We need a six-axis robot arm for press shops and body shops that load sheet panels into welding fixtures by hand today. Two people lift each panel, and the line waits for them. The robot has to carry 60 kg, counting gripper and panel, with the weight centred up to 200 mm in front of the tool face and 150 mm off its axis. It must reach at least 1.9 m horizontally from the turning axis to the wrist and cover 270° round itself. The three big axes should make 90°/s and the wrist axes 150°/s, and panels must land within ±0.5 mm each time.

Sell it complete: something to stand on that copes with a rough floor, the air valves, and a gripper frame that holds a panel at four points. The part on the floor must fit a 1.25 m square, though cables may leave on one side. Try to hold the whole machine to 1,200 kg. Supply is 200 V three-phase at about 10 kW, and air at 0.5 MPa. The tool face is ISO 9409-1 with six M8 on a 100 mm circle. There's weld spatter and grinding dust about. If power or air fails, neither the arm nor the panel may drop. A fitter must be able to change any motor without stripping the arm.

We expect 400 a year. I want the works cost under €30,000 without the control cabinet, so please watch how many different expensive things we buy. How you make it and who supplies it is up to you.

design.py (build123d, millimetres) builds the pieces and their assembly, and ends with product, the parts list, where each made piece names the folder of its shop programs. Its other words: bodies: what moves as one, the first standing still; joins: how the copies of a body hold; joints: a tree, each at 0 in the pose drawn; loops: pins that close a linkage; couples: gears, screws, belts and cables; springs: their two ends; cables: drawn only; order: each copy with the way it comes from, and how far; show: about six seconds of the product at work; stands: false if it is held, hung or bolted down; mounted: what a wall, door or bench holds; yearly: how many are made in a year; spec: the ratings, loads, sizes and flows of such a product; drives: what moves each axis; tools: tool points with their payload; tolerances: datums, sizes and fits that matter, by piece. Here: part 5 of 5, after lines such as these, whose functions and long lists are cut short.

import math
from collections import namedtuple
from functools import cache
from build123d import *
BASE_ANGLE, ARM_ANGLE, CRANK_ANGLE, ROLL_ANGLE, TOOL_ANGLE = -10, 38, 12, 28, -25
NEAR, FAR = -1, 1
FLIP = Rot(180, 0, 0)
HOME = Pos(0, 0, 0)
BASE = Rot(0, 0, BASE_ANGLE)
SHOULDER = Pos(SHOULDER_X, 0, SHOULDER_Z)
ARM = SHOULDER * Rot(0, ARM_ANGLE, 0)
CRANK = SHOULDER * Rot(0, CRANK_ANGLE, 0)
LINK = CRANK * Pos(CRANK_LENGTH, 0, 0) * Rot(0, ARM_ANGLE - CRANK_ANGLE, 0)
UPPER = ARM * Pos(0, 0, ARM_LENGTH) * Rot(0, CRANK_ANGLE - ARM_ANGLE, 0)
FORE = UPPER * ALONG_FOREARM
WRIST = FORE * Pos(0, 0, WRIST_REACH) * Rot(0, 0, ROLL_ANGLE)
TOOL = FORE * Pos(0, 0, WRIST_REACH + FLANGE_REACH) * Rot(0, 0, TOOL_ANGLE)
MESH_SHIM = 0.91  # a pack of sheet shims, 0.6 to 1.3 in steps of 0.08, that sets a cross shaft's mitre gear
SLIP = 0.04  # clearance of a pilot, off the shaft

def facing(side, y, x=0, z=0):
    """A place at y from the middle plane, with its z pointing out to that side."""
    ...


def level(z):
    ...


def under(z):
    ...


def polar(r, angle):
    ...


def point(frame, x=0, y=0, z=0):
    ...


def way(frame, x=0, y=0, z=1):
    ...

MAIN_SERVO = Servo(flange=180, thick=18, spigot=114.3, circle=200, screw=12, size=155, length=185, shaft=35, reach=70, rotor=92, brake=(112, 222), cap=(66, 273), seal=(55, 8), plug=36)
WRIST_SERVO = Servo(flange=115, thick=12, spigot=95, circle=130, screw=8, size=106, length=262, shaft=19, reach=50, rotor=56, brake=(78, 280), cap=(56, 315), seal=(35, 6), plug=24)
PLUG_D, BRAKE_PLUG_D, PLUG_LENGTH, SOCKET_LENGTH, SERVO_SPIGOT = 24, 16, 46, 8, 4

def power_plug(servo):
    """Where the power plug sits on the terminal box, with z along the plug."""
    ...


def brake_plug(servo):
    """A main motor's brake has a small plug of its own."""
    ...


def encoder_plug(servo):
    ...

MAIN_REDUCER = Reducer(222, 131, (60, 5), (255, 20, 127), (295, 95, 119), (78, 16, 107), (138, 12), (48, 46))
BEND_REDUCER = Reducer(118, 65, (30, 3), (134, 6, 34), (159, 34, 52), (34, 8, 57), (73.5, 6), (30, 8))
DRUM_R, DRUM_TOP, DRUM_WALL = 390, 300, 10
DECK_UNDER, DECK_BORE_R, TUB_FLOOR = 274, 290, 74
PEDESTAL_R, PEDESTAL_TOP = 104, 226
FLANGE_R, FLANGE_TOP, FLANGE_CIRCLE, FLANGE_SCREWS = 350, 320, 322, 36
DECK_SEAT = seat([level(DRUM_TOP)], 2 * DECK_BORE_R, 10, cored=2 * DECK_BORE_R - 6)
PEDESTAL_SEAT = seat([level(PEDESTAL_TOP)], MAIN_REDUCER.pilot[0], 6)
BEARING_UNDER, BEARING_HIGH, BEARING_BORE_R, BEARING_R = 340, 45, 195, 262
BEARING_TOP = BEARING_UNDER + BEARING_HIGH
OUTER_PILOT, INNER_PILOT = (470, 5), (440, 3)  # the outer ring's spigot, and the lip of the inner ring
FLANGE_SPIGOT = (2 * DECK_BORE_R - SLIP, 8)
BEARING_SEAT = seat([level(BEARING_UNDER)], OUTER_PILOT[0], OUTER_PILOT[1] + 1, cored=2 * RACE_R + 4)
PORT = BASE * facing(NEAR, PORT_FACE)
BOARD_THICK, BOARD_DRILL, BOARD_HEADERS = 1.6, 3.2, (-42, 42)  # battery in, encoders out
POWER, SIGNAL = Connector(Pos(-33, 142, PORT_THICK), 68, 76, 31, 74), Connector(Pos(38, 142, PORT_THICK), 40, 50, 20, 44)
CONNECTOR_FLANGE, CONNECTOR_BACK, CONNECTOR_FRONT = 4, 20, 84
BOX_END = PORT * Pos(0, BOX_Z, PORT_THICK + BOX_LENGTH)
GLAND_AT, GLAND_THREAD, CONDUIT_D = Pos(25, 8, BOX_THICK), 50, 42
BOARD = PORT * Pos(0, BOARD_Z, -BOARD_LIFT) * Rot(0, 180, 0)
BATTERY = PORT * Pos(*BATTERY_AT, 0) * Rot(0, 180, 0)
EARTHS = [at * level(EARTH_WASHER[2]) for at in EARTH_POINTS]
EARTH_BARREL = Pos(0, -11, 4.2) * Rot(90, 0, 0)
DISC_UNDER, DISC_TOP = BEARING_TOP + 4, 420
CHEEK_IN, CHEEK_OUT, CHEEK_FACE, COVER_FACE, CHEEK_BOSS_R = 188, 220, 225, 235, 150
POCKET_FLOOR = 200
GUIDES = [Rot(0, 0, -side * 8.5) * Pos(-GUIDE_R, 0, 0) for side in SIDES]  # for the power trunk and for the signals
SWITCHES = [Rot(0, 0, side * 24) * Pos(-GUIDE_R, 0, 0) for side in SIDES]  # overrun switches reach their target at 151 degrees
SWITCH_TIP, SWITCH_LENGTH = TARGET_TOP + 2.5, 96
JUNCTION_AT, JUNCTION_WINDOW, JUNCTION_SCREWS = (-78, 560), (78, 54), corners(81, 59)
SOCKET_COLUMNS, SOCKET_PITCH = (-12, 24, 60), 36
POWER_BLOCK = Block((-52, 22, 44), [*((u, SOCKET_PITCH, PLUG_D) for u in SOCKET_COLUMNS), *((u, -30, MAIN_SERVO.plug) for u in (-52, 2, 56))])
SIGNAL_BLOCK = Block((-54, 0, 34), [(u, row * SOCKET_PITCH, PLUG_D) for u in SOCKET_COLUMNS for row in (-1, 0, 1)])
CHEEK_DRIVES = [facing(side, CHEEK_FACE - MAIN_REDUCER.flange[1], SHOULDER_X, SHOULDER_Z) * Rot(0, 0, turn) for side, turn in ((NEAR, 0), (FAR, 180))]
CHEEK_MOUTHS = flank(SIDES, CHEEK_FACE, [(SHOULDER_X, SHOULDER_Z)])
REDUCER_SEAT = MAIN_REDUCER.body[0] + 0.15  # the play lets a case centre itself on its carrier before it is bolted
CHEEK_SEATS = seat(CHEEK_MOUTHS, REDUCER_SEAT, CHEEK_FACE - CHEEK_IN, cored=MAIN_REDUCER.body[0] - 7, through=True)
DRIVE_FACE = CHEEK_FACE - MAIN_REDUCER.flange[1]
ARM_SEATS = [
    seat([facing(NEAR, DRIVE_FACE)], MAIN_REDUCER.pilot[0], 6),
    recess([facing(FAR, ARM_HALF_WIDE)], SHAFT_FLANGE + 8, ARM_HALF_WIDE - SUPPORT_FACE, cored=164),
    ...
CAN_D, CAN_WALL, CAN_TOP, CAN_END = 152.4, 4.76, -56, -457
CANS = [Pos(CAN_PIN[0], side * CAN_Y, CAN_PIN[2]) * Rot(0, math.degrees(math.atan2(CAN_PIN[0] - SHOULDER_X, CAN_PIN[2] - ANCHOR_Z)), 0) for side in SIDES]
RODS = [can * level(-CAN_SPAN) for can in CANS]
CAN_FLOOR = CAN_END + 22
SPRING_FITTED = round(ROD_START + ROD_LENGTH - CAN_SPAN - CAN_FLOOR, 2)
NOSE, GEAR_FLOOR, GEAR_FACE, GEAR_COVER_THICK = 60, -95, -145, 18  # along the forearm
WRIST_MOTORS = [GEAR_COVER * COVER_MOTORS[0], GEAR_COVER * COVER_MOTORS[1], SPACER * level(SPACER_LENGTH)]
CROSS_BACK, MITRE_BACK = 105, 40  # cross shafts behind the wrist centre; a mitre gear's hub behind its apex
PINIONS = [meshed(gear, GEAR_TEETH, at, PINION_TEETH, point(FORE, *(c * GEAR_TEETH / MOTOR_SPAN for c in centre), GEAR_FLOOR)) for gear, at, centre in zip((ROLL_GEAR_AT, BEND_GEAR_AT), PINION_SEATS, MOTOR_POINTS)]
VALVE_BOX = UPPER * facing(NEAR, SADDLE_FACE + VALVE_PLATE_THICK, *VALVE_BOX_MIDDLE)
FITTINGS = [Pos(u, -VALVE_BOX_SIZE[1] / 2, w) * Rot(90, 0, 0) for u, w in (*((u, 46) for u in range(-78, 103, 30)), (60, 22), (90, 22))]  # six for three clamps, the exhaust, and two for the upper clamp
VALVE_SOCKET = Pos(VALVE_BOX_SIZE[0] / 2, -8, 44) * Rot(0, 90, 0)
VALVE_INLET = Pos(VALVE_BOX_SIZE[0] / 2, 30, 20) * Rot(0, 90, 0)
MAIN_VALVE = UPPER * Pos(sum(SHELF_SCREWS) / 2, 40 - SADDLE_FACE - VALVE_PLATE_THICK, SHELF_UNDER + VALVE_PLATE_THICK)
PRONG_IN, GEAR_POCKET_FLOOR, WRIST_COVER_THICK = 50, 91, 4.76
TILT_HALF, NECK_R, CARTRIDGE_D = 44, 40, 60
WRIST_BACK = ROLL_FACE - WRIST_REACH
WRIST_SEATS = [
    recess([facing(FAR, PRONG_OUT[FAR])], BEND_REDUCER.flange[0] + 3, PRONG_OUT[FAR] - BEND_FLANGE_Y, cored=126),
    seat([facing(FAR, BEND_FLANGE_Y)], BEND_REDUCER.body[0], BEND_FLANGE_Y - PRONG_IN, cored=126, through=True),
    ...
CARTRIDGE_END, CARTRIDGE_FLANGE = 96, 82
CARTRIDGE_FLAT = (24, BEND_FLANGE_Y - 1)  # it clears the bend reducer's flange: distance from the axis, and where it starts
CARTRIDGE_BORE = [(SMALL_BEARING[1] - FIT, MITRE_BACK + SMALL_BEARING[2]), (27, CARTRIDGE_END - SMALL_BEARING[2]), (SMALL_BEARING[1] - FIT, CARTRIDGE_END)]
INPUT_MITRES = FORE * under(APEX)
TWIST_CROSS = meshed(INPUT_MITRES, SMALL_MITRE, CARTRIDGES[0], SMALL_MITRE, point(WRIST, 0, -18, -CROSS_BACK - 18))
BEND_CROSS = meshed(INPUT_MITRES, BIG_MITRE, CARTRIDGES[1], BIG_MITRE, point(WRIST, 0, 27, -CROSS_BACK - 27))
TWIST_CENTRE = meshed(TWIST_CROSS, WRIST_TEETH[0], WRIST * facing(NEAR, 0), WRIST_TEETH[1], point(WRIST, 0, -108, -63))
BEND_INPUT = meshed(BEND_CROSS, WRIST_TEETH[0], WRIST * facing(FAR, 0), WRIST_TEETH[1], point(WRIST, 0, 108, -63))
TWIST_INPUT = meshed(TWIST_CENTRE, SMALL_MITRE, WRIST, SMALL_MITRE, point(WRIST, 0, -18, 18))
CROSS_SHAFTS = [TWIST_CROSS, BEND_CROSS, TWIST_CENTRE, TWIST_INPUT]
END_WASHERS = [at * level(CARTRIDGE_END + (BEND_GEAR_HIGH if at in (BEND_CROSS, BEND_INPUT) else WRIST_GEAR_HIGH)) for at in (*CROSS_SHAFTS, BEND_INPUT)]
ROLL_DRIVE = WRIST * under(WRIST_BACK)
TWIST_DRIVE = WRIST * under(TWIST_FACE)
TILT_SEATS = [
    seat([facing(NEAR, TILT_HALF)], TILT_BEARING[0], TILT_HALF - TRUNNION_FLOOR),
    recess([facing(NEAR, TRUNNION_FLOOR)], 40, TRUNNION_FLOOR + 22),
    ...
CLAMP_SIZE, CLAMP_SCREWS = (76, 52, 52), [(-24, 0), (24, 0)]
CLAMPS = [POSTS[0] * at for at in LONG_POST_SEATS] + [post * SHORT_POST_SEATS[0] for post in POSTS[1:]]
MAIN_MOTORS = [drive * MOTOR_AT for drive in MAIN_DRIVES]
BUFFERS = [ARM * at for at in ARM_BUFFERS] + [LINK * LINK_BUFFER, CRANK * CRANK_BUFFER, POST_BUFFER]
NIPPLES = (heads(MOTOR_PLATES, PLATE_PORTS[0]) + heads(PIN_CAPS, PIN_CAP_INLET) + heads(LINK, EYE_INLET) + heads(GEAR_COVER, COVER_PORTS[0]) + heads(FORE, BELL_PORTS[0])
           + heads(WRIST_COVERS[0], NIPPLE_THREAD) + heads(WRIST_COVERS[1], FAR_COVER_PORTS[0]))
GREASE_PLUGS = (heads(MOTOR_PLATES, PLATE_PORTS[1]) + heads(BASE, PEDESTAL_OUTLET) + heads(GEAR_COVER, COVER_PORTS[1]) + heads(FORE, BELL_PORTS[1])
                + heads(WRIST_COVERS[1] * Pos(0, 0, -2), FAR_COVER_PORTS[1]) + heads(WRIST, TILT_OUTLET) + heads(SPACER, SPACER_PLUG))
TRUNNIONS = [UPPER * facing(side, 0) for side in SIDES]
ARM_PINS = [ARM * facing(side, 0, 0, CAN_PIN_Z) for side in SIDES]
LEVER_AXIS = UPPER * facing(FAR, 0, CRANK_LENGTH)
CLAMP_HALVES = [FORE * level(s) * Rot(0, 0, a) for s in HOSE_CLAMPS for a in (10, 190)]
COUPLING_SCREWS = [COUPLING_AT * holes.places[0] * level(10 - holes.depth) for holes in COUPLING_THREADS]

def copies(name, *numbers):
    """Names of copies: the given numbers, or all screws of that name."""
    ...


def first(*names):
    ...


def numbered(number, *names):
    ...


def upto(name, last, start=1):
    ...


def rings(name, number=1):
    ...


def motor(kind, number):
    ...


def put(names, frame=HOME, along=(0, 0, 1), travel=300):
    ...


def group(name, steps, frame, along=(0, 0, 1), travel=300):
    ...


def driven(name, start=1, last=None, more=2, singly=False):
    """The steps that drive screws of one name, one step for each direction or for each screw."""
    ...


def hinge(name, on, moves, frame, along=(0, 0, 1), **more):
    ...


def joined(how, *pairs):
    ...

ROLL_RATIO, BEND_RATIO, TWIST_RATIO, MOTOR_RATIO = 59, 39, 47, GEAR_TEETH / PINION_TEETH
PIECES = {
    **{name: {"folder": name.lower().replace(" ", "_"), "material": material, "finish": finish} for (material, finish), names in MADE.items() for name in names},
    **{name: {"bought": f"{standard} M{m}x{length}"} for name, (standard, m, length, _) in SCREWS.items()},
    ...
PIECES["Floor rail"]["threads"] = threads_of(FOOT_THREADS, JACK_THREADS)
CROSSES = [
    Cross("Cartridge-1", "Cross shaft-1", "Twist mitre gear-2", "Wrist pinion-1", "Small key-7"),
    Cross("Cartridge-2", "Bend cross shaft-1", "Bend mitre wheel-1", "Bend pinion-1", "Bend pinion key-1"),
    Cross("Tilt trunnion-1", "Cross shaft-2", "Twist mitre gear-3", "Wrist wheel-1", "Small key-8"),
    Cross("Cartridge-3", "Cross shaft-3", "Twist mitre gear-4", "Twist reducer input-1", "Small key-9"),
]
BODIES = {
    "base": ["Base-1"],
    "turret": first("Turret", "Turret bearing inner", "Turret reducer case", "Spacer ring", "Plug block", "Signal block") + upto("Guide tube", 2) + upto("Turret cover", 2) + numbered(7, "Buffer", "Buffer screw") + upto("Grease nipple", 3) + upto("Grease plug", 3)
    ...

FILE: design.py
JOINS = joined(
    "weld",
    *[(f"Floor pad-{k}", f"Floor rail-{(k + 1) // 2}") for k in (1, 2, 3, 4)], *[(f"Floor rail-{a}", f"Floor cross bar-{b}") for a in (1, 2) for b in (1, 2)],
    ("Connector box half-1", "Connector box half-2"), *[pair for k in (1, 2) for pair in ((f"Connector box half-{k}", "Connector box end-1"), (f"Hood cleat-{k}", "Connector plate-1"))],
    *[numbered(k, "Balancer lid", other) for k in (1, 2) for other in ("Balancer tube", "Balancer lug")],
    *[("Forearm tube-1", other) for other in first("Forearm flange", "Forearm bell") + upto("Saddle", 2)],
    *[(bar, other) for bar in first("Long bar", "Short bar") for other in ["Tool plate-1", *upto("Rung", 2)]],
    *[("Long bar-1", other) for other in first("Top hook", "Bottom hook", "Long post") + upto("Gusset", 2)], *[("Short bar-1", post) for post in upto("Short post", 2)],
) + joined(
    "press",
    *[("Turret-1", other) for other in upto("Guide tube", 2) + upto("Anchor pin", 2)],
    first("Support bearing inner", "Crank shaft"), first("Crank pin", "Link"), first("Lever pin", "Elbow housing"),
    *[pair for k in (1, 2) for pair in (
        (f"Elbow bearing outer-{k}", "Lower arm-1"), (f"Elbow seal-{k}", "Lower arm-1"), numbered(k, "Elbow bearing inner", "Elbow trunnion"),
        (f"Link bearing outer-{k}", "Crank-1"), (f"Link bearing inner-{k}", "Crank pin-1"), (f"Link bearing outer-{k + 2}", "Link-1"),
        numbered(k, "Balancer bush", "Balancer lug"), (f"Balancer bush-{k + 2}", f"Balancer bottom-{k}"), (f"Balancer bush-{k + 4}", f"Rod end-{k}"), (f"Needle bearing-{k}", "Bend shaft-1"),
        (f"Link seal-{k}", "Crank-1"), (f"Link seal-{k + 2}", "Link-1"), numbered(k, "Foot dowel", "Floor rail"), (f"Crank dowel-{k}", "Crank-1"), (f"Cover dowel-{k}", "Elbow housing-1"))],
    first("Roll shaft bearing outer", "Elbow housing"), first("Roll shaft bearing inner", "Roll gear"), first("Roll gear", "Roll shaft"), first("Roll seal", "Forearm bell"),
    first("Hub seal", "Elbow housing"), first("Bore seal", "Roll gear"), first("Input seal", "Roll reducer input"), first("Tilt seal", "Wrist housing"),
    first("Bend gear bearing outer", "Gear cover"), first("Bend gear bearing inner", "Bend gear"), first("Bend mitre pinion", "Bend shaft"),
    first("Bend shaft bearing outer", "Wrist housing"), first("Bend shaft bearing inner", "Bend mitre pinion"), first("Twist mitre gear", "Twist shaft"),
    *[(gear, cross.shaft) for cross in CROSSES for gear in (cross.mitre, cross.gear)],
    *[pair for k, cross in enumerate(CROSSES, 1) for n in (2 * k - 1, 2 * k) for pair in ((f"Cross bearing outer-{n}", cross.holder), (f"Cross bearing inner-{n}", cross.shaft))],
    first("Tilt bearing inner", "Tilt trunnion"), first("Tool dowel", "Tool flange"), first("Tool spigot", "Tool plate"),
) + joined("snap", first("Roll gear circlip", "Roll gear"), first("Bend gear circlip", "Bend gear")) + joined("clamp", *[(half, "Forearm tube-1") for half in upto("Hose clamp", 4)]) + joined("glue", first("Steady bush", "Bend shaft"), first("Outer steady bush", "Roll shaft"))

Y = (0, 1, 0)
BACK, OUT_NEAR, SIDEWAYS = (0, 0, -1), (0, -1, 0), (1, 0, 0)
TURRET_ANGLE = 90 - BASE_ANGLE  # from the base's front
JOINTS = [
    hinge("axis 1", "base", "turret", level(BEARING_TOP), range=[-150 - TURRET_ANGLE, 150 - TURRET_ANGLE]),
    # The controller also keeps the crank 28 to 158 degrees from the lower arm, so these two reach their ends only together
    hinge("axis 2", "turret", "lower arm", SHOULDER, Y, range=[-70 - ARM_ANGLE, 45 - ARM_ANGLE], after={"axis 3": -20}),
    hinge("axis 3", "turret", "crank", SHOULDER, Y, range=[-115 - CRANK_ANGLE, 25 - CRANK_ANGLE], after={"axis 2": -43 - ARM_ANGLE}),
    hinge("elbow", "lower arm", "upper arm", UPPER, Y),
    hinge("link pin", "crank", "link", LINK, Y),
    hinge("axis 4", "upper arm", "wrist", ROLL_DRIVE * FLIP, range=[-180 - ROLL_ANGLE, 180 - ROLL_ANGLE]),
    hinge("axis 5", "wrist", "tilt", WRIST, Y, range=[-130, 130]),  # the bare wrist's range: with this long gripper the controller allows less, and keeps the sum of axes 4 and 6 within the range of axis 6
    hinge("axis 6", "tilt", "flange", TWIST_DRIVE * FLIP, range=[-350 - TOOL_ANGLE + ROLL_ANGLE, 350 - TOOL_ANGLE + ROLL_ANGLE]),
    *[hinge(f"rotor {k + 1}", "turret", f"rotor {k + 1}", at) for k, at in enumerate(MAIN_MOTORS)],
    hinge("rotor 4", "upper arm", "rotor 4", WRIST_MOTORS[0]),
    # The wrist is a differential: three shafts turn by the sum of two axes. Each sum stands as two hinges, with bearing balls between them
    hinge("rotor 5 with roll", "upper arm", "motor 5 balls", WRIST_MOTORS[1] * level(10)),
    hinge("rotor 5", "motor 5 balls", "rotor 5", WRIST_MOTORS[1] * level(10)),
    hinge("twist shaft with bend", "wrist", "motor 6 balls", WRIST_MOTORS[2] * level(10)),
    hinge("twist shaft", "motor 6 balls", "twist shaft", WRIST_MOTORS[2] * level(10)),
    hinge("twist cross shaft with bend", "wrist", "cross balls", TWIST_CROSS * level(68)),
    hinge("twist cross shaft", "cross balls", "twist cross shaft", TWIST_CROSS * level(68)),
    hinge("roll shaft", "upper arm", "roll shaft", FORE * under(GEAR_FLOOR)),
    hinge("bend shaft", "wrist", "bend shaft", INPUT_MITRES * level(MITRE_BACK)),
    hinge("bend cross shaft", "wrist", "bend cross shaft", BEND_CROSS * level(68)),
    hinge("bend input", "wrist", "bend input", BEND_INPUT * level(68)),
    hinge("twist centre shaft", "tilt", "twist centre shaft", TWIST_CENTRE * level(68)),
    hinge("twist input", "tilt", "twist input", TWIST_INPUT * level(68)),
    *[hinge(f"balancer pivot {k + 1}", "lower arm", f"can {k + 1}", can, Y) for k, can in enumerate(CANS)],
    *[{"name": f"balancer stroke {k + 1}", "type": "slide", "on": f"can {k + 1}", "moves": f"rod {k + 1}", "at": point(can, 0, 0, CAN_END), "axis": way(can, *BACK)} for k, can in enumerate(CANS)],
]


def geared(follows, drive, ratio, follower, driver, **more):
    return {"follows": follows, "drive": drive, "ratio": ratio, "between": [follower, driver], **more}


COUPLES = [
    geared("rotor 1", "axis 1", -121, "Turret reducer input gear-1", "Turret reducer carrier-1", unit=True),
    geared("rotor 2", "axis 2", -121, "Shoulder reducer input gear-1", "Shoulder reducer carrier-1", unit=True),
    geared("rotor 3", "axis 3", 121, "Shoulder reducer input gear-2", "Shoulder reducer carrier-2", unit=True),
    geared("roll shaft", "axis 4", ROLL_RATIO, "Roll reducer input-1", "Roll reducer carrier-1", unit=True),
    geared("rotor 4", "roll shaft", -MOTOR_RATIO, "Motor pinion-1", "Roll gear-1"),
    geared("bend input", "axis 5", -BEND_RATIO, "Bend reducer input-1", "Bend reducer carrier-1", unit=True),
    geared("bend cross shaft", "bend input", -1.5, "Bend pinion-1", "Bend wheel-1"),
    geared("bend shaft", "bend cross shaft", -1, "Bend mitre pinion-1", "Bend mitre wheel-1"),
    geared("rotor 5", "bend shaft", -MOTOR_RATIO, "Motor pinion-2", "Bend gear-1"),
    geared("twist input", "axis 6", -TWIST_RATIO, "Twist reducer input-1", "Twist reducer carrier-1", unit=True),
    geared("twist centre shaft", "twist input", -1, "Twist mitre gear-3", "Twist mitre gear-4"),
    geared("twist cross shaft", "twist centre shaft", -1.5, "Wrist pinion-1", "Wrist wheel-1"),
    geared("twist shaft", "twist cross shaft", -1, "Twist mitre gear-1", "Twist mitre gear-2"),
    geared("rotor 5 with roll", "axis 4", MOTOR_RATIO, "Motor pinion-2", "Bend gear-1"),
    geared("twist cross shaft with bend", "axis 5", 1.5, "Wrist pinion-1", "Wrist wheel-1"),
    geared("twist shaft with bend", "twist cross shaft with bend", -1, "Twist mitre gear-1", "Twist mitre gear-2"),
]


def greased(nipples=(), plugs=(), travel=15):
    return [put(f"Grease nipple-{k}", NIPPLES[k - 1], travel=travel) for k in nipples] + [put(f"Grease plug-{k}", GREASE_PLUGS[k - 1], travel=travel) for k in plugs]


def buffered(*numbers):
    return [step for k in numbers for step in (put(f"Buffer-{k}", BUFFERS[k - 1], travel=60), *driven("Buffer screw", k, k, 32))]


def main_motor_steps(k, gear):
    frame = MAIN_MOTORS[k - 1]
    built, fitted = group(f"motor {k}", [motor("Main", k) + [f"Main motor rotor-{k}"], put(gear, frame, BACK, 80), *driven("Input gear screw, thread lock", k, k)], frame, travel=150)
    return [put(f"Motor O-ring-{k}", frame, travel=20), built, fitted if k > 1 else {"put": fitted["put"], "path": [[0, 0, 181], [0, 60, 0], [600, 0, 0]]}, *driven("Main motor screw", 4 * k - 3, 4 * k, 260), *greased([k], [k], 300)]


def shoulder_steps(k):
    frame = CHEEK_DRIVES[k - 1]
    return [put(numbered(k, "Shoulder reducer case", "Shoulder reducer carrier"), frame, travel=150), *driven("Output bolt", 8 * k + 1, 8 * k + 8), *driven("Shoulder reducer screw", 16 * k - 15, 16 * k),
            put(f"Reducer O-ring-{k + 1}", frame, travel=40), put(f"Motor plate-{k + 1}", frame, travel=60), *driven("Motor plate screw", 8 * k + 1, 8 * k + 8), *main_motor_steps(k + 1, f"Shoulder reducer input gear-{k}")]


def elbow_steps(k):
    """The tapered bearing comes apart: its cup is pressed into the arm, and its cone onto the trunnion on the bench, with the trunnion's head on the anvil."""
    frame = TRUNNIONS[k - 1]
    trunnion = [[f"Elbow trunnion-{k}"], put(f"Elbow shim-{k}", frame, BACK, 130), put(f"Elbow bearing inner-{k}", frame, BACK, 130)]
    return [put(f"Elbow seal-{k}", frame, travel=60), put(f"Elbow bearing outer-{k}", frame, travel=60),
            *group(f"elbow trunnion {k}", trunnion, frame, travel=130), *driven("Trunnion screw", 4 * k - 3, 4 * k), put(f"Elbow cover-{k}", frame, travel=40)]


def balancer_steps(k):
    can, pin = CANS[k - 1], ARM_PINS[k - 1]
    pack = [[f"Balancer bottom-{k}"], put(f"Balancer bush-{k + 2}", can, BACK, 40), put(f"Balancer rod-{k}", can, travel=450), put(numbered(k, "Balancer spring", "Inner spring"), can, travel=350), put(f"Plunger-{k}", can, travel=40),
            *driven("Plunger screw, thread lock", k, k), put(f"Rod end-{k}", can, BACK, 40), put(f"Balancer bush-{k + 4}", pin, travel=40)]
    steps = [[f"Balancer tube-{k}"], put(f"Balancer lid-{k}", can, travel=40), put(f"Balancer lug-{k}", can, travel=40), put(f"Balancer bush-{k}", pin, travel=90), *group(f"spring pack {k}", pack, can, BACK, 400), *driven("Balancer screw, thread lock", 6 * k - 5, 6 * k)]
    return [*group(f"balancer {k}", steps, ARM, (-1, 0, 0), 500), put(f"Balancer pin-{k}", pin, travel=100), put(f"Anchor pin-{k}", pin, travel=100),
            *driven("Anchor screw", k, k), put(f"Anchor washer-{k}", pin, BACK, 22), put(f"Anchor nut-{k}", pin, BACK, 22)]


def cross_shaft_steps(k, shim, *on_holder):
    """A cross shaft goes into its holder with its mitre gear, one bearing and the spacer on it; the holder then goes onto its shims."""
    frame, cross = CROSS_SHAFTS[k - 1], CROSSES[k - 1]
    inner, outer = (rings("Cross bearing", n) + [f"Cross bearing balls-{n}"] for n in (2 * k - 1, 2 * k))
    shaft = [[cross.shaft], put(f"Small key-{k + 2}", frame, SIDEWAYS, 20), put(cross.mitre, frame, BACK, 40), put(inner, frame, travel=90), put(f"Cross spacer-{k}", frame, travel=80)]
    holder = [[cross.holder], *on_holder, *group(f"cross shaft {k}", shaft, frame, BACK, 110), put(outer, frame, travel=40), put(cross.key, frame, SIDEWAYS, 50)]
    return [put(shim, frame, travel=80), *group(f"cross holder {k}", holder, frame, travel=130)]


def spur_gear_steps(k, gear, washer):
    frame = END_WASHERS[k - 1]
    return [put(gear, frame, travel=50), put(washer, frame, travel=40), *driven("Gear end screw, thread lock", k, k, 30)]


TILT_STEPS = [
    ["Tilt housing-1"], *cross_shaft_steps(4, "Cartridge shim-3"), *driven("Cartridge screw", 7, 9, 45), *spur_gear_steps(4, CROSSES[3].gear, "Gear end washer-4"),
    put(first("Twist reducer case", "Twist reducer carrier"), WRIST, travel=80), *driven("Twist reducer screw"), *greased(plugs=[8]),
]
SHAFT_STEPS = [
    ["Bend shaft-1"], put("Steady bush-1", FORE, travel=620), put("Needle bearing-1", FORE, BACK, 20), put("Needle bearing-2", FORE, travel=20), put("Bend shaft key-2", FORE, SIDEWAYS, 20),
    *group("bend pinion", [["Bend mitre pinion-1"], put("Bend mitre shim-1", FORE, BACK, 50), put(rings("Bend shaft bearing"), FORE, BACK, 50)], FORE, travel=50),
    *group("twist shaft", [["Twist shaft-1"], put("Small key-2", FORE, SIDEWAYS, 20), put("Twist mitre gear-1", FORE, travel=40), put("Twist mitre shim-1", FORE, BACK, 1200), put("Thrust washer-2", FORE, BACK, 1200)], FORE, travel=1250),
]
# Gear rooms and reducers are filled with fluid grease, NLGI 00, from nipple to plug, and their covers, the motor spacer and through screws go on with liquid sealant; neither is a piece here
WRIST_STEPS = [
    ["Wrist housing-1"], *group("tilt housing", TILT_STEPS, WRIST, travel=200), *cross_shaft_steps(1, "Cartridge shim-1"), *cross_shaft_steps(2, "Cartridge shim-2"), *driven("Cartridge screw", 1, 6),
    put(first("Bend reducer case", "Bend reducer carrier", "Bend reducer input"), WRIST, Y, 100), *driven("Bend output bolt"), *driven("Bend reducer screw"),
    put("Tilt seal-1", WRIST, OUT_NEAR, 70), *cross_shaft_steps(3, "Trunnion shim-1", put(rings("Tilt bearing"), WRIST, Y, 70)), *driven("Tilt trunnion screw"),
    *[step for k in (1, 2, 3) for step in spur_gear_steps(k, CROSSES[k - 1].gear, f"Gear end washer-{k}")], *spur_gear_steps(5, "Bend wheel-1", "Wheel end washer-1"),
    put("Twist gear cover-1", WRIST, OUT_NEAR, 30), put("Bend gear cover-1", WRIST, Y, 30), *driven("Wrist cover screw"), *greased([9, 10], [7]),
    *group("inner shafts", SHAFT_STEPS, FORE, BACK, 100),
    *group("roll reducer", [first("Roll reducer case", "Roll reducer carrier", "Roll reducer input"), put("Input seal-1", FORE, BACK, 50)], FORE, BACK, 1200), *driven("Roll output bolt"),
]
ROLL_STEPS = [
    ["Roll shaft-1"], put("Outer steady bush-1", FORE, travel=600), put(upto("Roll shaft key", 2), FORE, SIDEWAYS, 20),
    *group("roll gear", [["Roll gear-1"], put("Bearing retainer-1", FORE, travel=40), put(rings("Roll shaft bearing"), FORE, travel=40), put("Roll gear circlip-1", FORE, travel=20)], FORE, BACK, 60), put("Bore seal-1", FORE, BACK, 20),
]
GEAR_COVER_STEPS = [["Gear cover-1"], put(rings("Bend gear bearing"), FORE, BACK, 30), put("Bend gear-1", FORE, travel=40), put("Bend gear circlip-1", FORE, BACK, 20), *greased([7], [5])]
PINION_STEPS = [[motor("Wrist", k) + numbered(k, "Wrist motor rotor", "Wrist motor balls"), put(f"Motor pinion-{k}", FORE, travel=60), put(f"Pinion set screw, thread lock-{k}", at, Y, 12)] for k, at in enumerate(PINIONS, 1)]
TOOL_STEPS = [
    ["Tool plate-1"], put(first("Long bar", "Short bar"), TOOL, travel=50), put(upto("Rung", 2), TOOL, travel=50), put(upto("Gusset", 2), TOOL, travel=50), put(first("Top hook", "Bottom hook", "Long post") + upto("Short post", 2), TOOL, travel=50),
    put("Tool spigot-1", TOOL, BACK, 30),
]
ORDER = [
    {"put": upto("Floor pad", 4)}, put(upto("Floor rail", 2)), put(upto("Floor cross bar", 2)), put(upto("Levelling nut", 4)), put(upto("Levelling screw", 4), travel=82), put(upto("Foot dowel", 2), travel=40), put("Base-1"), *driven("Foot screw"),
    *greased(plugs=[4]), put("Earth washer-2", EARTHS[1], travel=20), put("Earth lug-2", EARTHS[1], travel=20), *driven("Earth screw", 2, 2),
    put(first("Turret reducer case", "Turret reducer carrier")), *driven("Output bolt", 1, 8), put("Reducer O-ring-1"), put("Motor plate-1"), *driven("Motor plate screw", 1, 8), put("Spacer ring-1"),
    put("Top flange-1"), *driven("Top flange screw"), put(upto("Stop buffer", 2)), *driven("Stop buffer screw", more=60), put(rings("Turret bearing")), *driven("Outer ring screw"),
    *group("turret", [["Turret-1"], put(upto("Overrun switch", 2), along=BACK, travel=120), put(upto("Switch nut", 2), travel=40), put(upto("Switch nut", 4, 3), along=BACK, travel=60),
                      put(upto("Guide tube", 2), travel=900)], HOME),
    *driven("Inner ring screw"), *driven("Turret reducer screw", more=160), *main_motor_steps(1, "Turret reducer input gear-1"), *buffered(7),
    *group("lower arm", [["Lower arm-1"], *buffered(1, 2, 3, 4)], HOME, travel=500),
    *group("crank", [["Crank-1"], *buffered(6)], CRANK, SIDEWAYS, 500), *group("crank shaft", [["Crank shaft-1"], put(rings("Support bearing"), HOME, OUT_NEAR, 60)], HOME, Y, 220),
    *driven("Crank shaft screw"), put(upto("Crank dowel", 2), HOME, Y, 220), *shoulder_steps(1), *shoulder_steps(2),
    *group("link", [["Link-1"], put(rings("Link bearing", 3), HOME, OUT_NEAR, 40), put(rings("Link bearing", 4), HOME, Y, 40), put("Link seal-3", HOME, OUT_NEAR, 20), put("Link seal-4", HOME, Y, 20), *buffered(5), *greased([6])], LINK),
    put("Crank pin-1", HOME, OUT_NEAR, 130), put("Link seal-1", HOME, OUT_NEAR, 40), put("Link seal-2", HOME, Y, 40), put(rings("Link bearing", 1), HOME, OUT_NEAR, 60), put(rings("Link bearing", 2), HOME, Y, 60),
    put("Crank pin shim-1", HOME, OUT_NEAR, 20), put("Crank pin shim-2", HOME, Y, 20), put("Pin cap-1", HOME, OUT_NEAR, 40), put("Pin cap-2", HOME, Y, 40), *driven("Pin cap screw"), *greased([4, 5]),
    put("Elbow housing-1", ARM), *elbow_steps(1), *elbow_steps(2), *driven("Elbow cover screw"), put("Lever pin-1", HOME, OUT_NEAR, 130), put("Lever pin shim-1", HOME, Y, 30), put("Lever sleeve-1", HOME, Y, 60), *driven("Lever pin screw, thread lock"),
    put("Counterweight-1", CRANK, SIDEWAYS), *driven("Counterweight screw", more=70), *balancer_steps(1), *balancer_steps(2), *driven("Balancer pin screw, thread lock"),
    *group("forearm", [["Forearm tube-1"], put("Forearm flange-1", FORE, BACK, 40), put("Forearm bell-1", FORE, travel=40), put(upto("Saddle", 2), HOME, OUT_NEAR, 60), put("Roll seal-1", FORE, travel=80), *greased([8], [6])], FORE),
    *driven("Forearm screw", singly=True),
    *group("wrist", WRIST_STEPS, FORE, travel=1250), *driven("Roll reducer screw", singly=True),
    put("Hub seal-1", FORE, BACK, 140), *group("roll shaft", ROLL_STEPS, FORE, BACK, 1200), *driven("Retainer screw, thread lock", more=30), put("Bend shaft key-1", FORE, SIDEWAYS, 20), put(upto("Cover dowel", 2), FORE, BACK, 30),
    *group("gear cover", GEAR_COVER_STEPS, FORE, BACK, 120), put("Hose bracket-1", FORE, SIDEWAYS, 100), *driven("Gear cover screw", singly=True),
    put(upto("Wrist motor O-ring", 2), FORE, BACK, 20), *group("motor 4", PINION_STEPS[0], FORE, BACK, 120), *group("motor 5", PINION_STEPS[1], FORE, BACK, 120), *driven("Wrist motor screw"),
    put("Thrust washer-1", FORE, BACK, 40), put("Small key-1", FORE, SIDEWAYS, 12), put("Coupling-1", FORE, BACK, 400), put("Coupling set screw, thread lock-1", COUPLING_SCREWS[0], travel=60), put("Motor spacer-1", FORE, BACK, 400),
    put("Wrist motor O-ring-3", FORE, BACK, 20), put(motor("Wrist", 3) + numbered(3, "Wrist motor rotor", "Wrist motor balls"), FORE, BACK, 400), *driven("Spacer screw"),

    put("Coupling set screw, thread lock-2", COUPLING_SCREWS[1], travel=50), *greased(plugs=[9]), put("Tool flange-1", TOOL, travel=40), *driven("Tool flange screw"), put("Tool dowel-1", TOOL, travel=30), *group("gripper frame", TOOL_STEPS, TOOL, travel=60), *driven("Tool screw"),
    put(upto("Air clamp", 4), TOOL, (-1, 0, 0), 40), *driven("Air clamp screw", more=26),
    put("Valve plate-1", HOME, OUT_NEAR, 150), *driven("Saddle screw, thread lock"), put("Supply valve-1", UPPER, travel=60), *driven("Supply valve screw"), put(upto("Supply valve nut", 2), UPPER, BACK, 12),
    *group("valve box", [["Valve box-1"], put(upto("Tube fitting", 9), UPPER, BACK, 30), put(upto("Fitting nut", 9), UPPER, travel=15), put(first("Valve connector", "Grommet"), UPPER, SIDEWAYS, 30), put("Connector nut-1", UPPER, (-1, 0, 0), 20)], HOME, OUT_NEAR, 100),
    *driven("Valve box screw"), put("Valve manifold-1", HOME, OUT_NEAR, 100), *driven("Manifold screw"), put("Valve box lid-1", HOME, OUT_NEAR, 60), put(upto("Lid screw", 2), UPPER, BACK, 15), put(upto("Lid screw", 4, 3), UPPER, travel=15),
    put(copies("Hose clamp", 1, 3), CLAMP_HALVES[0], Y, 100), put(copies("Hose clamp", 2, 4), CLAMP_HALVES[1], Y, 100), *driven("Hose clamp screw"), put(upto("Hose clamp nut", 4), CLAMP_HALVES[1], Y, 20),
    put("Plug block-1", HOME, OUT_NEAR, 100), put("Signal block-1", HOME, Y, 100), *driven("Plug block screw", more=20), put("Turret cover-1", HOME, OUT_NEAR, 40), put("Turret cover-2", HOME, Y, 40), *driven("Turret cover screw"),
    *group("connector plate", [["Connector plate-1"], put(upto("Hood cleat", 2), PORT, travel=40), put(first("Power connector", "Signal connector"), PORT, travel=100), *driven("Connector screw"),
                               put("Earth washer-1", EARTHS[0], travel=20), put("Earth lug-1", EARTHS[0], travel=20), *driven("Earth screw", 1, 1),
                               put(upto("Board spacer", 4) + ["Battery pack-1"], PORT, BACK, 40), put("Battery board-1", PORT, BACK, 40), *driven("Board screw"), *driven("Battery screw")], PORT, travel=80), *driven("Connector plate screw"),
    *group("hood", [["Connector box end-1"], put("Connector box half-1", PORT, BACK, 60), put("Connector box half-2", PORT, BACK, 300), put("Conduit gland-1", PORT, travel=30), put("Gland nut-1", PORT, BACK, 30)], PORT, travel=120),
    *driven("Hood screw"),
]


def drive(axis, kind, number, rated, speed, **more):
    return {"joint": f"axis {axis}", "by": numbered(number, f"{kind} motor stator", f"{kind} motor rotor"), "rated": rated, "peak": round(2.2 * rated), "speed": speed, "brake": True, **more}


def on(body, frame, *points):
    return [(body, Vector(point(frame, *p))) for p in points]


def lead(body, frame, start=0, length=30):
    """The straight run out of a plug or port."""
    return on(body, frame, (0, 0, start), (0, 0, start + length))


def cable(d, finish, *legs):
    route = [stop for leg in legs for stop in leg]
    runs = [(b - a).normalized() for (_, a), (_, b) in zip(route, route[1:])]
    headings = [runs[0], runs[0], *(a + b for a, b in zip(runs[1:-2], runs[2:-1])), runs[-1], runs[-1]] if len(runs) > 2 else [runs[0]] * len(route)
    return {"d": d, "finish": finish, "through": [[body, [round(v, 2) for v in at], [round(v, 4) for v in heading.normalized()]] for (body, at), heading in zip(route, headings)]}


def outlet(side, socket, length=8):
    """A plug on the inner face of the near (power) or far (signal) plug block."""
    return lead("turret", Pos(socket[0], 0, socket[1]) * facing(side, POCKET_FLOOR, *JUNCTION_AT) * FLIP, PLUG_LENGTH, length)


def trunk(d, finish, start, turn, guide, foot, side, socket, *rise):
    """From the connector plate, in a slack turn round the pedestal in a wear sleeve, and up a guide tube to a plug block"""
    return cable(d, finish, start, on("base", BASE, *((*polar(r, a), z) for r, a, z in turn)),
                 on("turret", guide, *foot, (0, 0, 240), (0, 0, 270), (0, 0, 400), (0, 0, DISC_TOP + 12)), on("turret", HOME, *rise), outlet(side, socket)[::-1])


def strand(route, u, v):
    """One line of a bundle, at u, v from the bundle's middle."""
    across, line = Vector(0, 1, 0), []
    for (body, at), (_, before), (_, after) in zip(route, route[:1] + route, route[1:] + route[-1:]):
        heading = (after - before).normalized()
        across = (across - heading * across.dot(heading)).normalized()
        line.append((body, at + across * u + heading.cross(across) * v))
    return line


def tie(route, k, r):
    """A tie of radius r round a bundle, at its stop k."""
    body, at = route[k]
    return cable(2.5, "white plastic", on(body, Location(Plane(at, z_dir=route[k + 1][1] - route[k - 1][1])), *((*polar(r, a), a / 180) for a in range(0, 406, 45))))


def motor_plug(body, servo, at, plug_of):
    return lead(body, at * plug_of(servo), PLUG_LENGTH, 20)[::-1]


def main_lead(d, number, plug_of, side, socket, *way_there):
    """To a main motor; for a shoulder's, out over the turret's front wall and round the cheek."""
    return cable(d, RUBBER, outlet(side, socket), on("turret", HOME, *way_there), motor_plug("turret", MAIN_SERVO, MAIN_MOTORS[number - 1], plug_of))


def brake_lead(number, *way_there):
    """The brake's pair breaks out of the power lead at its last bend."""
    return cable(6, RUBBER, on("turret", HOME, *way_there), motor_plug("turret", MAIN_SERVO, MAIN_MOTORS[number - 1], brake_plug))


def wrist_lead(d, number, plug_of, side, lane, row, *tail):
    """Round the front of the shoulder, up inside the lower arm, out under the elbow and in a hanging loop to a wrist motor."""
    y, step, u = 10 * lane, 10 * row, SOCKET_COLUMNS[lane + 1]
    return cable(d, RUBBER, outlet(side, (u, SOCKET_PITCH)), on("turret", HOME, (JUNCTION_AT[0] + u - 24, side * (96 - y), 626 + y / 2), (-210 - step, y + side * 30, 700 - step), (-320 - step, y, 775 - step)),
                 on("lower arm", ARM, (-150 - step, y, 10), (-95 - step, y, 130), (-22 - step, y, 215), (-20 - step, y - 20, 400), (-25 - step, y - 75, 690), (15 - step / 2, y - 88, 778 + step), (80, y - 88, 786 + step)),
                 on("upper arm", UPPER, (115, y - 100, -175 + step), (210, y - 108, -222 + step), (285 - step, y - 104, -165), (308 - step, y - 95, -60), *((u, v + y / 2, w) for u, v, w in tail)),
                 motor_plug("upper arm", WRIST_SERVO, WRIST_MOTORS[number - 1], plug_of))


def clamp_port(clamp, port):
    return lead("flange", CLAMPS[clamp] * facing(NEAR, CLAMP_SIZE[1] / 2, 22 * port, CLAMP_SIZE[2] / 2), 12, 14)[::-1]


# Both bundles are tied at the hose clamps and lie free from there to the gripper frame, with length enough for the whole range of any one wrist axis.
TUBE_BUNDLE = (on("upper arm", UPPER, (-380, -88, 104), (-430, -86, 176), (-510, -86, 190), (-585, -96, 150), (-700, -104, 132), (-795, -104, 122)) + on("wrist", UPPER, (-900, -190, 102), (-1000, -230, 112), (-1070, -215, 155))
               + on("tilt", UPPER, (-1125, -200, 217), (-1215, -140, 250)) + on("flange", TOOL, (94, -22, -44), (50, 116, -60), (-26, 278, -98), (-128, 280, -90), (-160, 134, -50), (-150, 26, -14), (-150, 12, 60)))
HOSE_BUNDLE = (on("upper arm", UPPER, (-430, -126, 116), (-585, -124, 156), (-700, -127, 140), (-775, -150, 146)) + on("wrist", UPPER, (-790, -260, 200), (-850, -340, 290), (-960, -330, 372))
               + on("flange", UPPER, (-1110, -215, 418)) + on("flange", TOOL, (246, 30, -72), (240, 58, 22)))


def air_tube(k, clamp, port, *tail):
    """From a valve down through its fitting, with the bundle to the gripper frame, and on to a clamp."""
    fitting = VALVE_BOX * FITTINGS[k]
    x = point(UPPER.inverse() * fitting)[0]
    return cable(6, TUBE_YELLOW, on("upper arm", fitting, (0, 0, -32), (0, 0, 0), (0, 0, 45)), on("upper arm", UPPER, (x - 4, -155, 70), (x - 12 - 10 * k, -134 + 5 * k, 8 + 5 * k), (-362, -104 + 6 * k, 26 + 3 * k)),
                 strand(TUBE_BUNDLE, *polar(6.6, 60 * k)), on("flange", TOOL, *tail), clamp_port(clamp, port))


def upper_tube(k, port, *bend):
    """From the fourth valve down through its fitting, forward under the valve box and with its twin to the upper clamp."""
    return cable(6, TUBE_YELLOW, on("upper arm", VALVE_BOX * FITTINGS[k], (0, 0, -32), (0, 0, 0), (0, 0, 22), (0, 0, 34)), on("upper arm", UPPER, *bend),
                 strand(HOSE_BUNDLE, 0, -3.2 * port), on("flange", TOOL, (216, 28 + 6 * port, 96), (130, -20 + 7 * port, 112), (58, -44 + 7 * port, 120), (16, -66 + 7 * port, 178 + 8 * port), (66, -74 + 4 * port, 226 + 14 * port), (140, -30, 216 + 22 * port)), clamp_port(2, port))


RUBBER, GREY, HOSE_BLUE, GREEN_YELLOW, TUBE_YELLOW, WRAP = "black rubber", "#9a8f88 rubber", "#4a6fb5 rubber", "#8fb030 rubber", "#e0b060 rubber", "#c8aea0 plastic"
POWER_BACK, SIGNAL_BACK = (PORT * socket.at * under(-CONNECTOR_BACK) for socket in (POWER, SIGNAL))
FRONT, MIDDLE, REAR = SOCKET_COLUMNS
BOARD_PLUGS = [BOARD * Pos(x, 0, 9) for x in BOARD_HEADERS]
CONDUIT = (lead("base", BOX_END * GLAND_AT, 4, 40) + on("base", HOME, (-135, -810, 250), (-170, -780, 410), (-75, -670, 535), (5, -545, 665))
           + on("turret", HOME, (23, -455, 810), (-40, -415, 935), (-177, -405, 987), (-311, -412, 945), (-385, -425, 810)) + on("base", HOME, (-490, -480, 480), (-700, -590, 70), (-860, -600, 21), (-960, -600, 21)))
# Supply, from the cabinet in two shielded cables, through the power and the signal connector:
#   200 V three-phase, 30 A: six amplifiers in the cabinet. Axes 1 to 3 draw 33 A rated and 72 A peak: 10 mm2 in the trunk, 6 mm2 in each motor's lead, and contacts of 80 A.
#   Axes 4 to 6 draw 9 A and 20 A: 1.5 mm2, and contacts of 25 A.
#   24 V, 6 A: six brakes (0.9 A and 0.4 A each) on the brake relays' outputs, in the motors' power leads; valves 0.5 A, in a lead of their own; overrun switches 20 mA.
#   5 V, 2 A: six encoders and thermal switches on the servo boards' inputs, in shielded signal leads.
#   3.6 V, 0.3 mA: the battery board keeps the encoders counting while the cabinet is off.
#   Earth: green-yellow wires from the power connector to the base casting and to the connector plate, and a core in each power lead to its motor's frame.
# The cabinet's stop button and both overrun switches open two contactors in series, which cut the amplifiers' supply and drop the brakes.
CABLES = [
    trunk(30, RUBBER, lead("base", POWER_BACK, 0, 20), [(290, -88, 122), (228, -58, 100), (212, -15, 92), (212, 35, 92), (214, 80, 92), (218, 118, 92)], GUIDES[0], [(2, 122, 98), (-10, 38, 138)], NEAR, POWER_BLOCK.trunk, (-159, -58, 542)),
    trunk(13, GREY, lead("base", SIGNAL_BACK, 0, 20), [(300, -70, 128), (264, -40, 112), (258, 0, 104), (258, 50, 104), (256, 96, 112)], GUIDES[1] * Pos(5, -3, 0), [(-12, 190, 128), (0, 40, 166)], FAR, SIGNAL_BLOCK.trunk, (-154, 56, 526)),
    trunk(5, "red rubber", lead("base", BOARD_PLUGS[1], 0, 10), [(310, -76, 165), (276, -40, 124), (270, 0, 112), (270, 50, 112), (268, 96, 120)], GUIDES[1] * Pos(-4, 8, 0), [(-12, 190, 140), (0, 40, 172)], FAR, (FRONT, -SOCKET_PITCH), (-150, 78, 492), (-104, 112, 520)),
    cable(6, GREEN_YELLOW, lead("base", POWER_BACK * Pos(-22, -14, 0), 0, 4), on("base", PORT, (-62, 178, -46), (-82, 202, -26)), lead("base", EARTHS[0] * EARTH_BARREL, 9, 8)[::-1]),
    cable(6, GREEN_YELLOW, lead("base", POWER_BACK * Pos(0, -24, 0), 0, 10), on("base", BASE, (-34, -300, 170), (-28, -170, 142), (-28, -128, 146)), lead("base", EARTHS[1] * EARTH_BARREL, 9, 6)[::-1]),
    *[cable(1.6, colour, lead("base", BATTERY * Pos(0, -2.5 * k, 0), 20, 10), on("base", BASE, (62, -378 + 3 * k, 172 - 2.5 * k)), lead("base", BOARD_PLUGS[0] * Pos(0, -2.5 * k, 0), 0, 10)[::-1]) for k, colour in enumerate(("red rubber", RUBBER))],
    main_lead(16, 1, power_plug, NEAR, POWER_BLOCK.sockets[4], (-52, -96, 566), (8, -124, 618), (74, -162, 574)),
    main_lead(16, 2, power_plug, NEAR, POWER_BLOCK.sockets[3], (-168, -96, 538), (-228, -94, 596), (-264, -102, 656), (-315, -135, 668), (-345, -200, 640), (-305, -300, 630), (-170, -395, 660)),
    main_lead(16, 3, power_plug, NEAR, POWER_BLOCK.sockets[5], (-44, -98, 504), (-108, -94, 472), (-192, -82, 492), (-238, -22, 560), (-250, 45, 655), (-315, 120, 682), (-359, 200, 654), (-345, 320, 655)),
    brake_lead(1, (74, -162, 574), (96, -160, 530), (106, -138, 500)), brake_lead(2, (-240, -352, 638), (-170, -380, 650), (-104, -394, 700)), brake_lead(3, (-345, 320, 655), (-325, 372, 690)),
    main_lead(7, 1, encoder_plug, FAR, (REAR, 0), (-45, 104, 578), (-96, 56, 596), (-102, -40, 612), (-74, -116, 632), (-22, -128, 640)),
    main_lead(7, 2, encoder_plug, FAR, (MIDDLE, 0), (-99, 100, 586), (-185, 70, 639), (-250, -20, 679), (-315, -105, 690), (-366, -200, 660), (-325, -330, 640), (-225, -490, 640)),
    main_lead(7, 3, encoder_plug, FAR, (FRONT, 0), (-135, 108, 590), (-215, 95, 640), (-315, 120, 660), (-342, 200, 636), (-315, 330, 630), (-225, 490, 640)),
    wrist_lead(9, 1, power_plug, NEAR, -1, 0, (262, -100, 10), (190, -125, 45), (205, -150, 160)),
    wrist_lead(9, 2, power_plug, NEAR, 0, 0, (306, -80, 60), (285, 10, 100), (240, 140, 150)),
    wrist_lead(9, 3, power_plug, NEAR, 1, 0, (280, -85, 40), (285, -70, 115)),
    wrist_lead(6, 1, encoder_plug, FAR, -1, 1, (330, -105, 40), (420, -150, 130)),
    wrist_lead(6, 2, encoder_plug, FAR, 0, 1, (335, -70, 62), (400, 40, 85), (450, 160, 140)),
    wrist_lead(6, 3, encoder_plug, FAR, 1, 1, (335, -90, 45), (450, -90, 70)),
    *[cable(4, GREY, outlet(FAR, (u, -SOCKET_PITCH)), on("turret", HOME, *path), lead("turret", at, SWITCH_TIP + SWITCH_LENGTH, 15)[::-1])
      for u, at, path in zip((MIDDLE, REAR), SWITCHES, ([(-75, 115, 495), (-135, 85, 470)], [(-45, 108, 490), (-112, 70, 478), (-122, -30, 474)]))],
    cable(14, HOSE_BLUE, on("base", HOME, (700, -120, 7), (610, -150, 7), (470, -215, 250), (385, -215, 640)),
          on("upper arm", UPPER, (150, -215, 100), (112, -200, 280), (75, -130, 345), (30, -45, 328), (-40, -20, 314), (-130, -25, 316)), on("upper arm", MAIN_VALVE, (75, 6, 27), (40, 6, 27))),
    cable(8, HOSE_BLUE, on("upper arm", MAIN_VALVE, (40, -8, 24), (75, -8, 24)), on("upper arm", UPPER, (-114, -118, 354), (-76, -140, 312)), on("upper arm", VALVE_BOX * VALVE_INLET, (0, 0, 5), (0, 0, -23.5))),
    cable(4, GREY, on("upper arm", MAIN_VALVE, (42, 0, 46), (60, 0, 46)), on("upper arm", UPPER, (-150, -125, 345), (-85, -160, 300)), on("upper arm", VALVE_BOX * VALVE_SOCKET, (0, 36, 48), (0, 13, 48))),
    cable(12, GREY, on("base", HOME, (-960, -560, 6), (-860, -560, 6), (-690, -520, 60), (-480, -420, 560)), on("turret", HOME, (-360, -375, 830), (-290, -365, 955), (-170, -362, 985), (-30, -372, 935), (48, -425, 760)),
          on("base", HOME, (30, -520, 615), (-60, -650, 495), (-135, -735, 375), (-90, -760, 262), (15, -745, 210), (130, -640, 228), (236, -510, 344), (325, -400, 580)),
          on("upper arm", UPPER, (135, -255, 20), (95, -225, 215), (30, -175, 243)), lead("upper arm", VALVE_BOX * VALVE_SOCKET, 58, 25)[::-1]),
    cable(5, GREY, on("upper arm", VALVE_BOX * VALVE_SOCKET, (0, 0, -14), (0, 0, -34.5))),
    air_tube(0, 0, -1, (-140, -50, 130), (-124, -122, 218)), air_tube(1, 0, 1, (-134, -60, 132), (-114, -126, 258)),
    air_tube(2, 1, -1, (-128, -72, 134), (-100, -118, 300), (-122, -124, 398)), air_tube(3, 1, 1, (-124, -84, 134), (-92, -122, 320), (-118, -126, 442)),
    air_tube(4, 3, -1, (-215, -14, 130), (-305, -18, 180)), air_tube(5, 3, 1, (-210, -20, 150), (-305, -20, 222)),
    cable(6, TUBE_YELLOW, on("upper arm", VALVE_BOX * FITTINGS[6], (0, 0, -32), (0, 0, 20))),
    upper_tube(7, 1, (-192, -130, 122), (-220, -127, 111)), upper_tube(8, -1, (-164, -130, 117), (-198, -127, 102)),
    # Spiral wraps guard both bundles where they rub on the wrist
    cable(21, WRAP, TUBE_BUNDLE[4:-1]), cable(15, GREY, HOSE_BUNDLE[3:]),
    *[tie(TUBE_BUNDLE, k, r) for k, r in ((3, 11), (5, 12))], *[tie(HOSE_BUNDLE, k, 7.7) for k in (1, 2)], *[tie(CONDUIT, k, CONDUIT_D / 2 + 1) for k in range(2, 8)],
    *[cable(d, finish, lead("base", PORT * socket.at, CONNECTOR_FRONT, 8), lead("base", BOX_END * GLAND_AT * Pos(u, 0, 0), -20, 24)) for d, finish, socket, u in ((28, RUBBER, POWER, -7), (13, GREY, SIGNAL, 14))],
    cable(CONDUIT_D, "#b0a8a4 steel", CONDUIT),
]


def close_fit(place, d, size, **more):
    """A round face just under a place."""
    return {"at": point(place, 0, 0, -2), "d": d, "size": size, **more}


def registered(face_r, z, register_r, register_z, *features):
    """Datum A is the face on which a piece seats, and B its register."""
    return {"general": "ISO 2768-mK", "datums": [[face_r, 0, z], [register_r, 0, register_z]], "features": list(features)}


def seated(face, register, *features):
    """The same for a face and a seat that lie anywhere: each is a place and a radius."""
    return {"general": "ISO 2768-mK", "datums": [point(face[0], face[1]), point(register[0], register[1], 0, -2)], "features": list(features)}


def close_face(place, r, band):
    return {"at": point(place, r), "place": band}


def in_line(band, size, *features):
    return [close_fit(place, holes.d, size, position=band) for holes in features for place in holes.places]


# The pilots of axis 1 bring turret bearing and reducer onto one axis. Seats that share an axis are tied to the first that is cut,
# and so are those that bring the axes of the wrist's mitre gears to one point; shims then set each gear along its axis
CONCENTRIC, IN_LINE = 0.06, 0.05
# Turret and arm together leave the shoulder reducers 0.125 off one axis at most, and their cases can shift 0.15 before they are bolted. The elbow's tapered pair tilts 1.5' at most
TURRET_LINE, ARM_LINE = 0.1, 0.15
TOLERANCES = {
    "Base": registered(FLANGE_CIRCLE, DRUM_TOP, DECK_BORE_R, DRUM_TOP - 2, close_fit(level(DRUM_TOP), DECK_SEAT.d, "H7"), close_fit(level(PEDESTAL_TOP), PEDESTAL_SEAT.d, "H7", position=CONCENTRIC)),
    "Top flange": registered(FLANGE_CIRCLE, DRUM_TOP, FLANGE_SPIGOT[0] / 2, DRUM_TOP - 2, close_fit(level(DRUM_TOP), FLANGE_SPIGOT[0], "h7"), close_fit(level(BEARING_UNDER), BEARING_SEAT.d, "H7", position=CONCENTRIC)),
    "Turret": seated((CHEEK_MOUTHS[0], CHEEK_BOSS_R - 4), (CHEEK_MOUTHS[0], REDUCER_SEAT / 2), *in_line(TURRET_LINE, "H7", CHEEK_SEATS), close_face(CHEEK_MOUTHS[1], CHEEK_BOSS_R - 4, IN_LINE), close_fit(under(BEARING_TOP), INNER_PILOT[0], "h7")),
    "Lower arm": seated((facing(NEAR, DRIVE_FACE), 50), (facing(NEAR, DRIVE_FACE), MAIN_REDUCER.pilot[0] / 2), *in_line(ARM_LINE, "H7", ARM_SEATS[0]), *in_line(ARM_LINE, "JS7", *ARM_SEATS[2:4])),
    "Wrist housing": seated((under(WRIST_BACK), 36), (under(WRIST_BACK), WRIST_SEATS[6].d / 2), *in_line(IN_LINE, "H7", WRIST_SEATS[4], WRIST_SEATS[1]), *in_line(IN_LINE, "JS7", WRIST_SEATS[2])),
    "Tilt housing": seated((facing(FAR, TILT_HALF), 22), (facing(FAR, TILT_HALF), BEND_REDUCER.pilot[0] / 2), *in_line(IN_LINE, "H7", TILT_SEATS[0], TILT_SEATS[3], TILT_SEATS[6])),
    "Cartridge": registered(-CARTRIDGE_D / 2 - 2, GEAR_POCKET_FLOOR + MESH_SHIM, CARTRIDGE_D / 2 - SLIP / 2, CARTRIDGE_FLAT[1] - 10,
                            *(close_fit(at, CARTRIDGE_BORE[0][0], "JS7", position=IN_LINE) for at in (under(MITRE_BACK), level(CARTRIDGE_END)))),
    "together": [["Crank", "Crank shaft"], ["Gear cover", "Elbow housing"]],
}

product = {
    "name": "Six-axis parallelogram-link industrial robot arm, 60 kg",
    "yearly": 400,
    "pieces": PIECES,
    "bodies": BODIES,
    "joins": JOINS,
    "joints": JOINTS,
    "loops": [{"between": ["link", "upper arm"], "at": point(LEVER_AXIS), "axis": list(Y)}, *[{"between": [f"rod {k + 1}", "turret"], "at": point(rod), "axis": list(Y)} for k, rod in enumerate(RODS)]],
    "couples": COUPLES,
    "springs": [{"copy": f"{spring}-{k + 1}", "from": [f"can {k + 1}", point(can, 0, 0, CAN_FLOOR)], "to": [f"rod {k + 1}", point(can, 0, 0, CAN_FLOOR + SPRING_FITTED)]}
                for spring in ("Balancer spring", "Inner spring") for k, can in enumerate(CANS)],
    # Motor 6 turns with axis 5 as well as with axis 4
    "drives": [drive(1, "Main", 1, 2500, 100), drive(2, "Main", 2, 2700, 100), drive(3, "Main", 3, 2500, 100), drive(4, "Wrist", 1, 350, 175), drive(5, "Wrist", 2, 350, 175, **{"with": "axis 4"}), drive(6, "Wrist", 3, 200, 250, **{"with": "axis 4"})],
    "tools": [{"on": "Tool flange-1", "at": point(TOOL), "payload_kg": 60}],  # the gripper frame is part of that load
    "cables": CABLES,
    "order": ORDER,
    "tolerances": TOLERANCES,
    "show": [
        {"move": {"axis 1": 20, "axis 2": -38, "axis 3": -12, "axis 4": -ROLL_ANGLE}, "seconds": 1.2},
        {"move": {"axis 1": 40, "axis 2": -70, "axis 3": -30, "axis 5": -40, "axis 6": 65}, "seconds": 1.5},
        {"move": {"axis 1": -50, "axis 2": -30, "axis 3": 5, "axis 4": 50, "axis 5": 30, "axis 6": -60}, "seconds": 2},
        {"move": {"axis 1": 0, "axis 2": 0, "axis 3": 0, "axis 4": 0, "axis 5": 0, "axis 6": 0}, "seconds": 1.5},
    ],
    "stands": False,
    "mounted": upto("Floor pad", 4),
    "spec": {"grams": 1364000, "volts": 200, "watts": 10000},
}
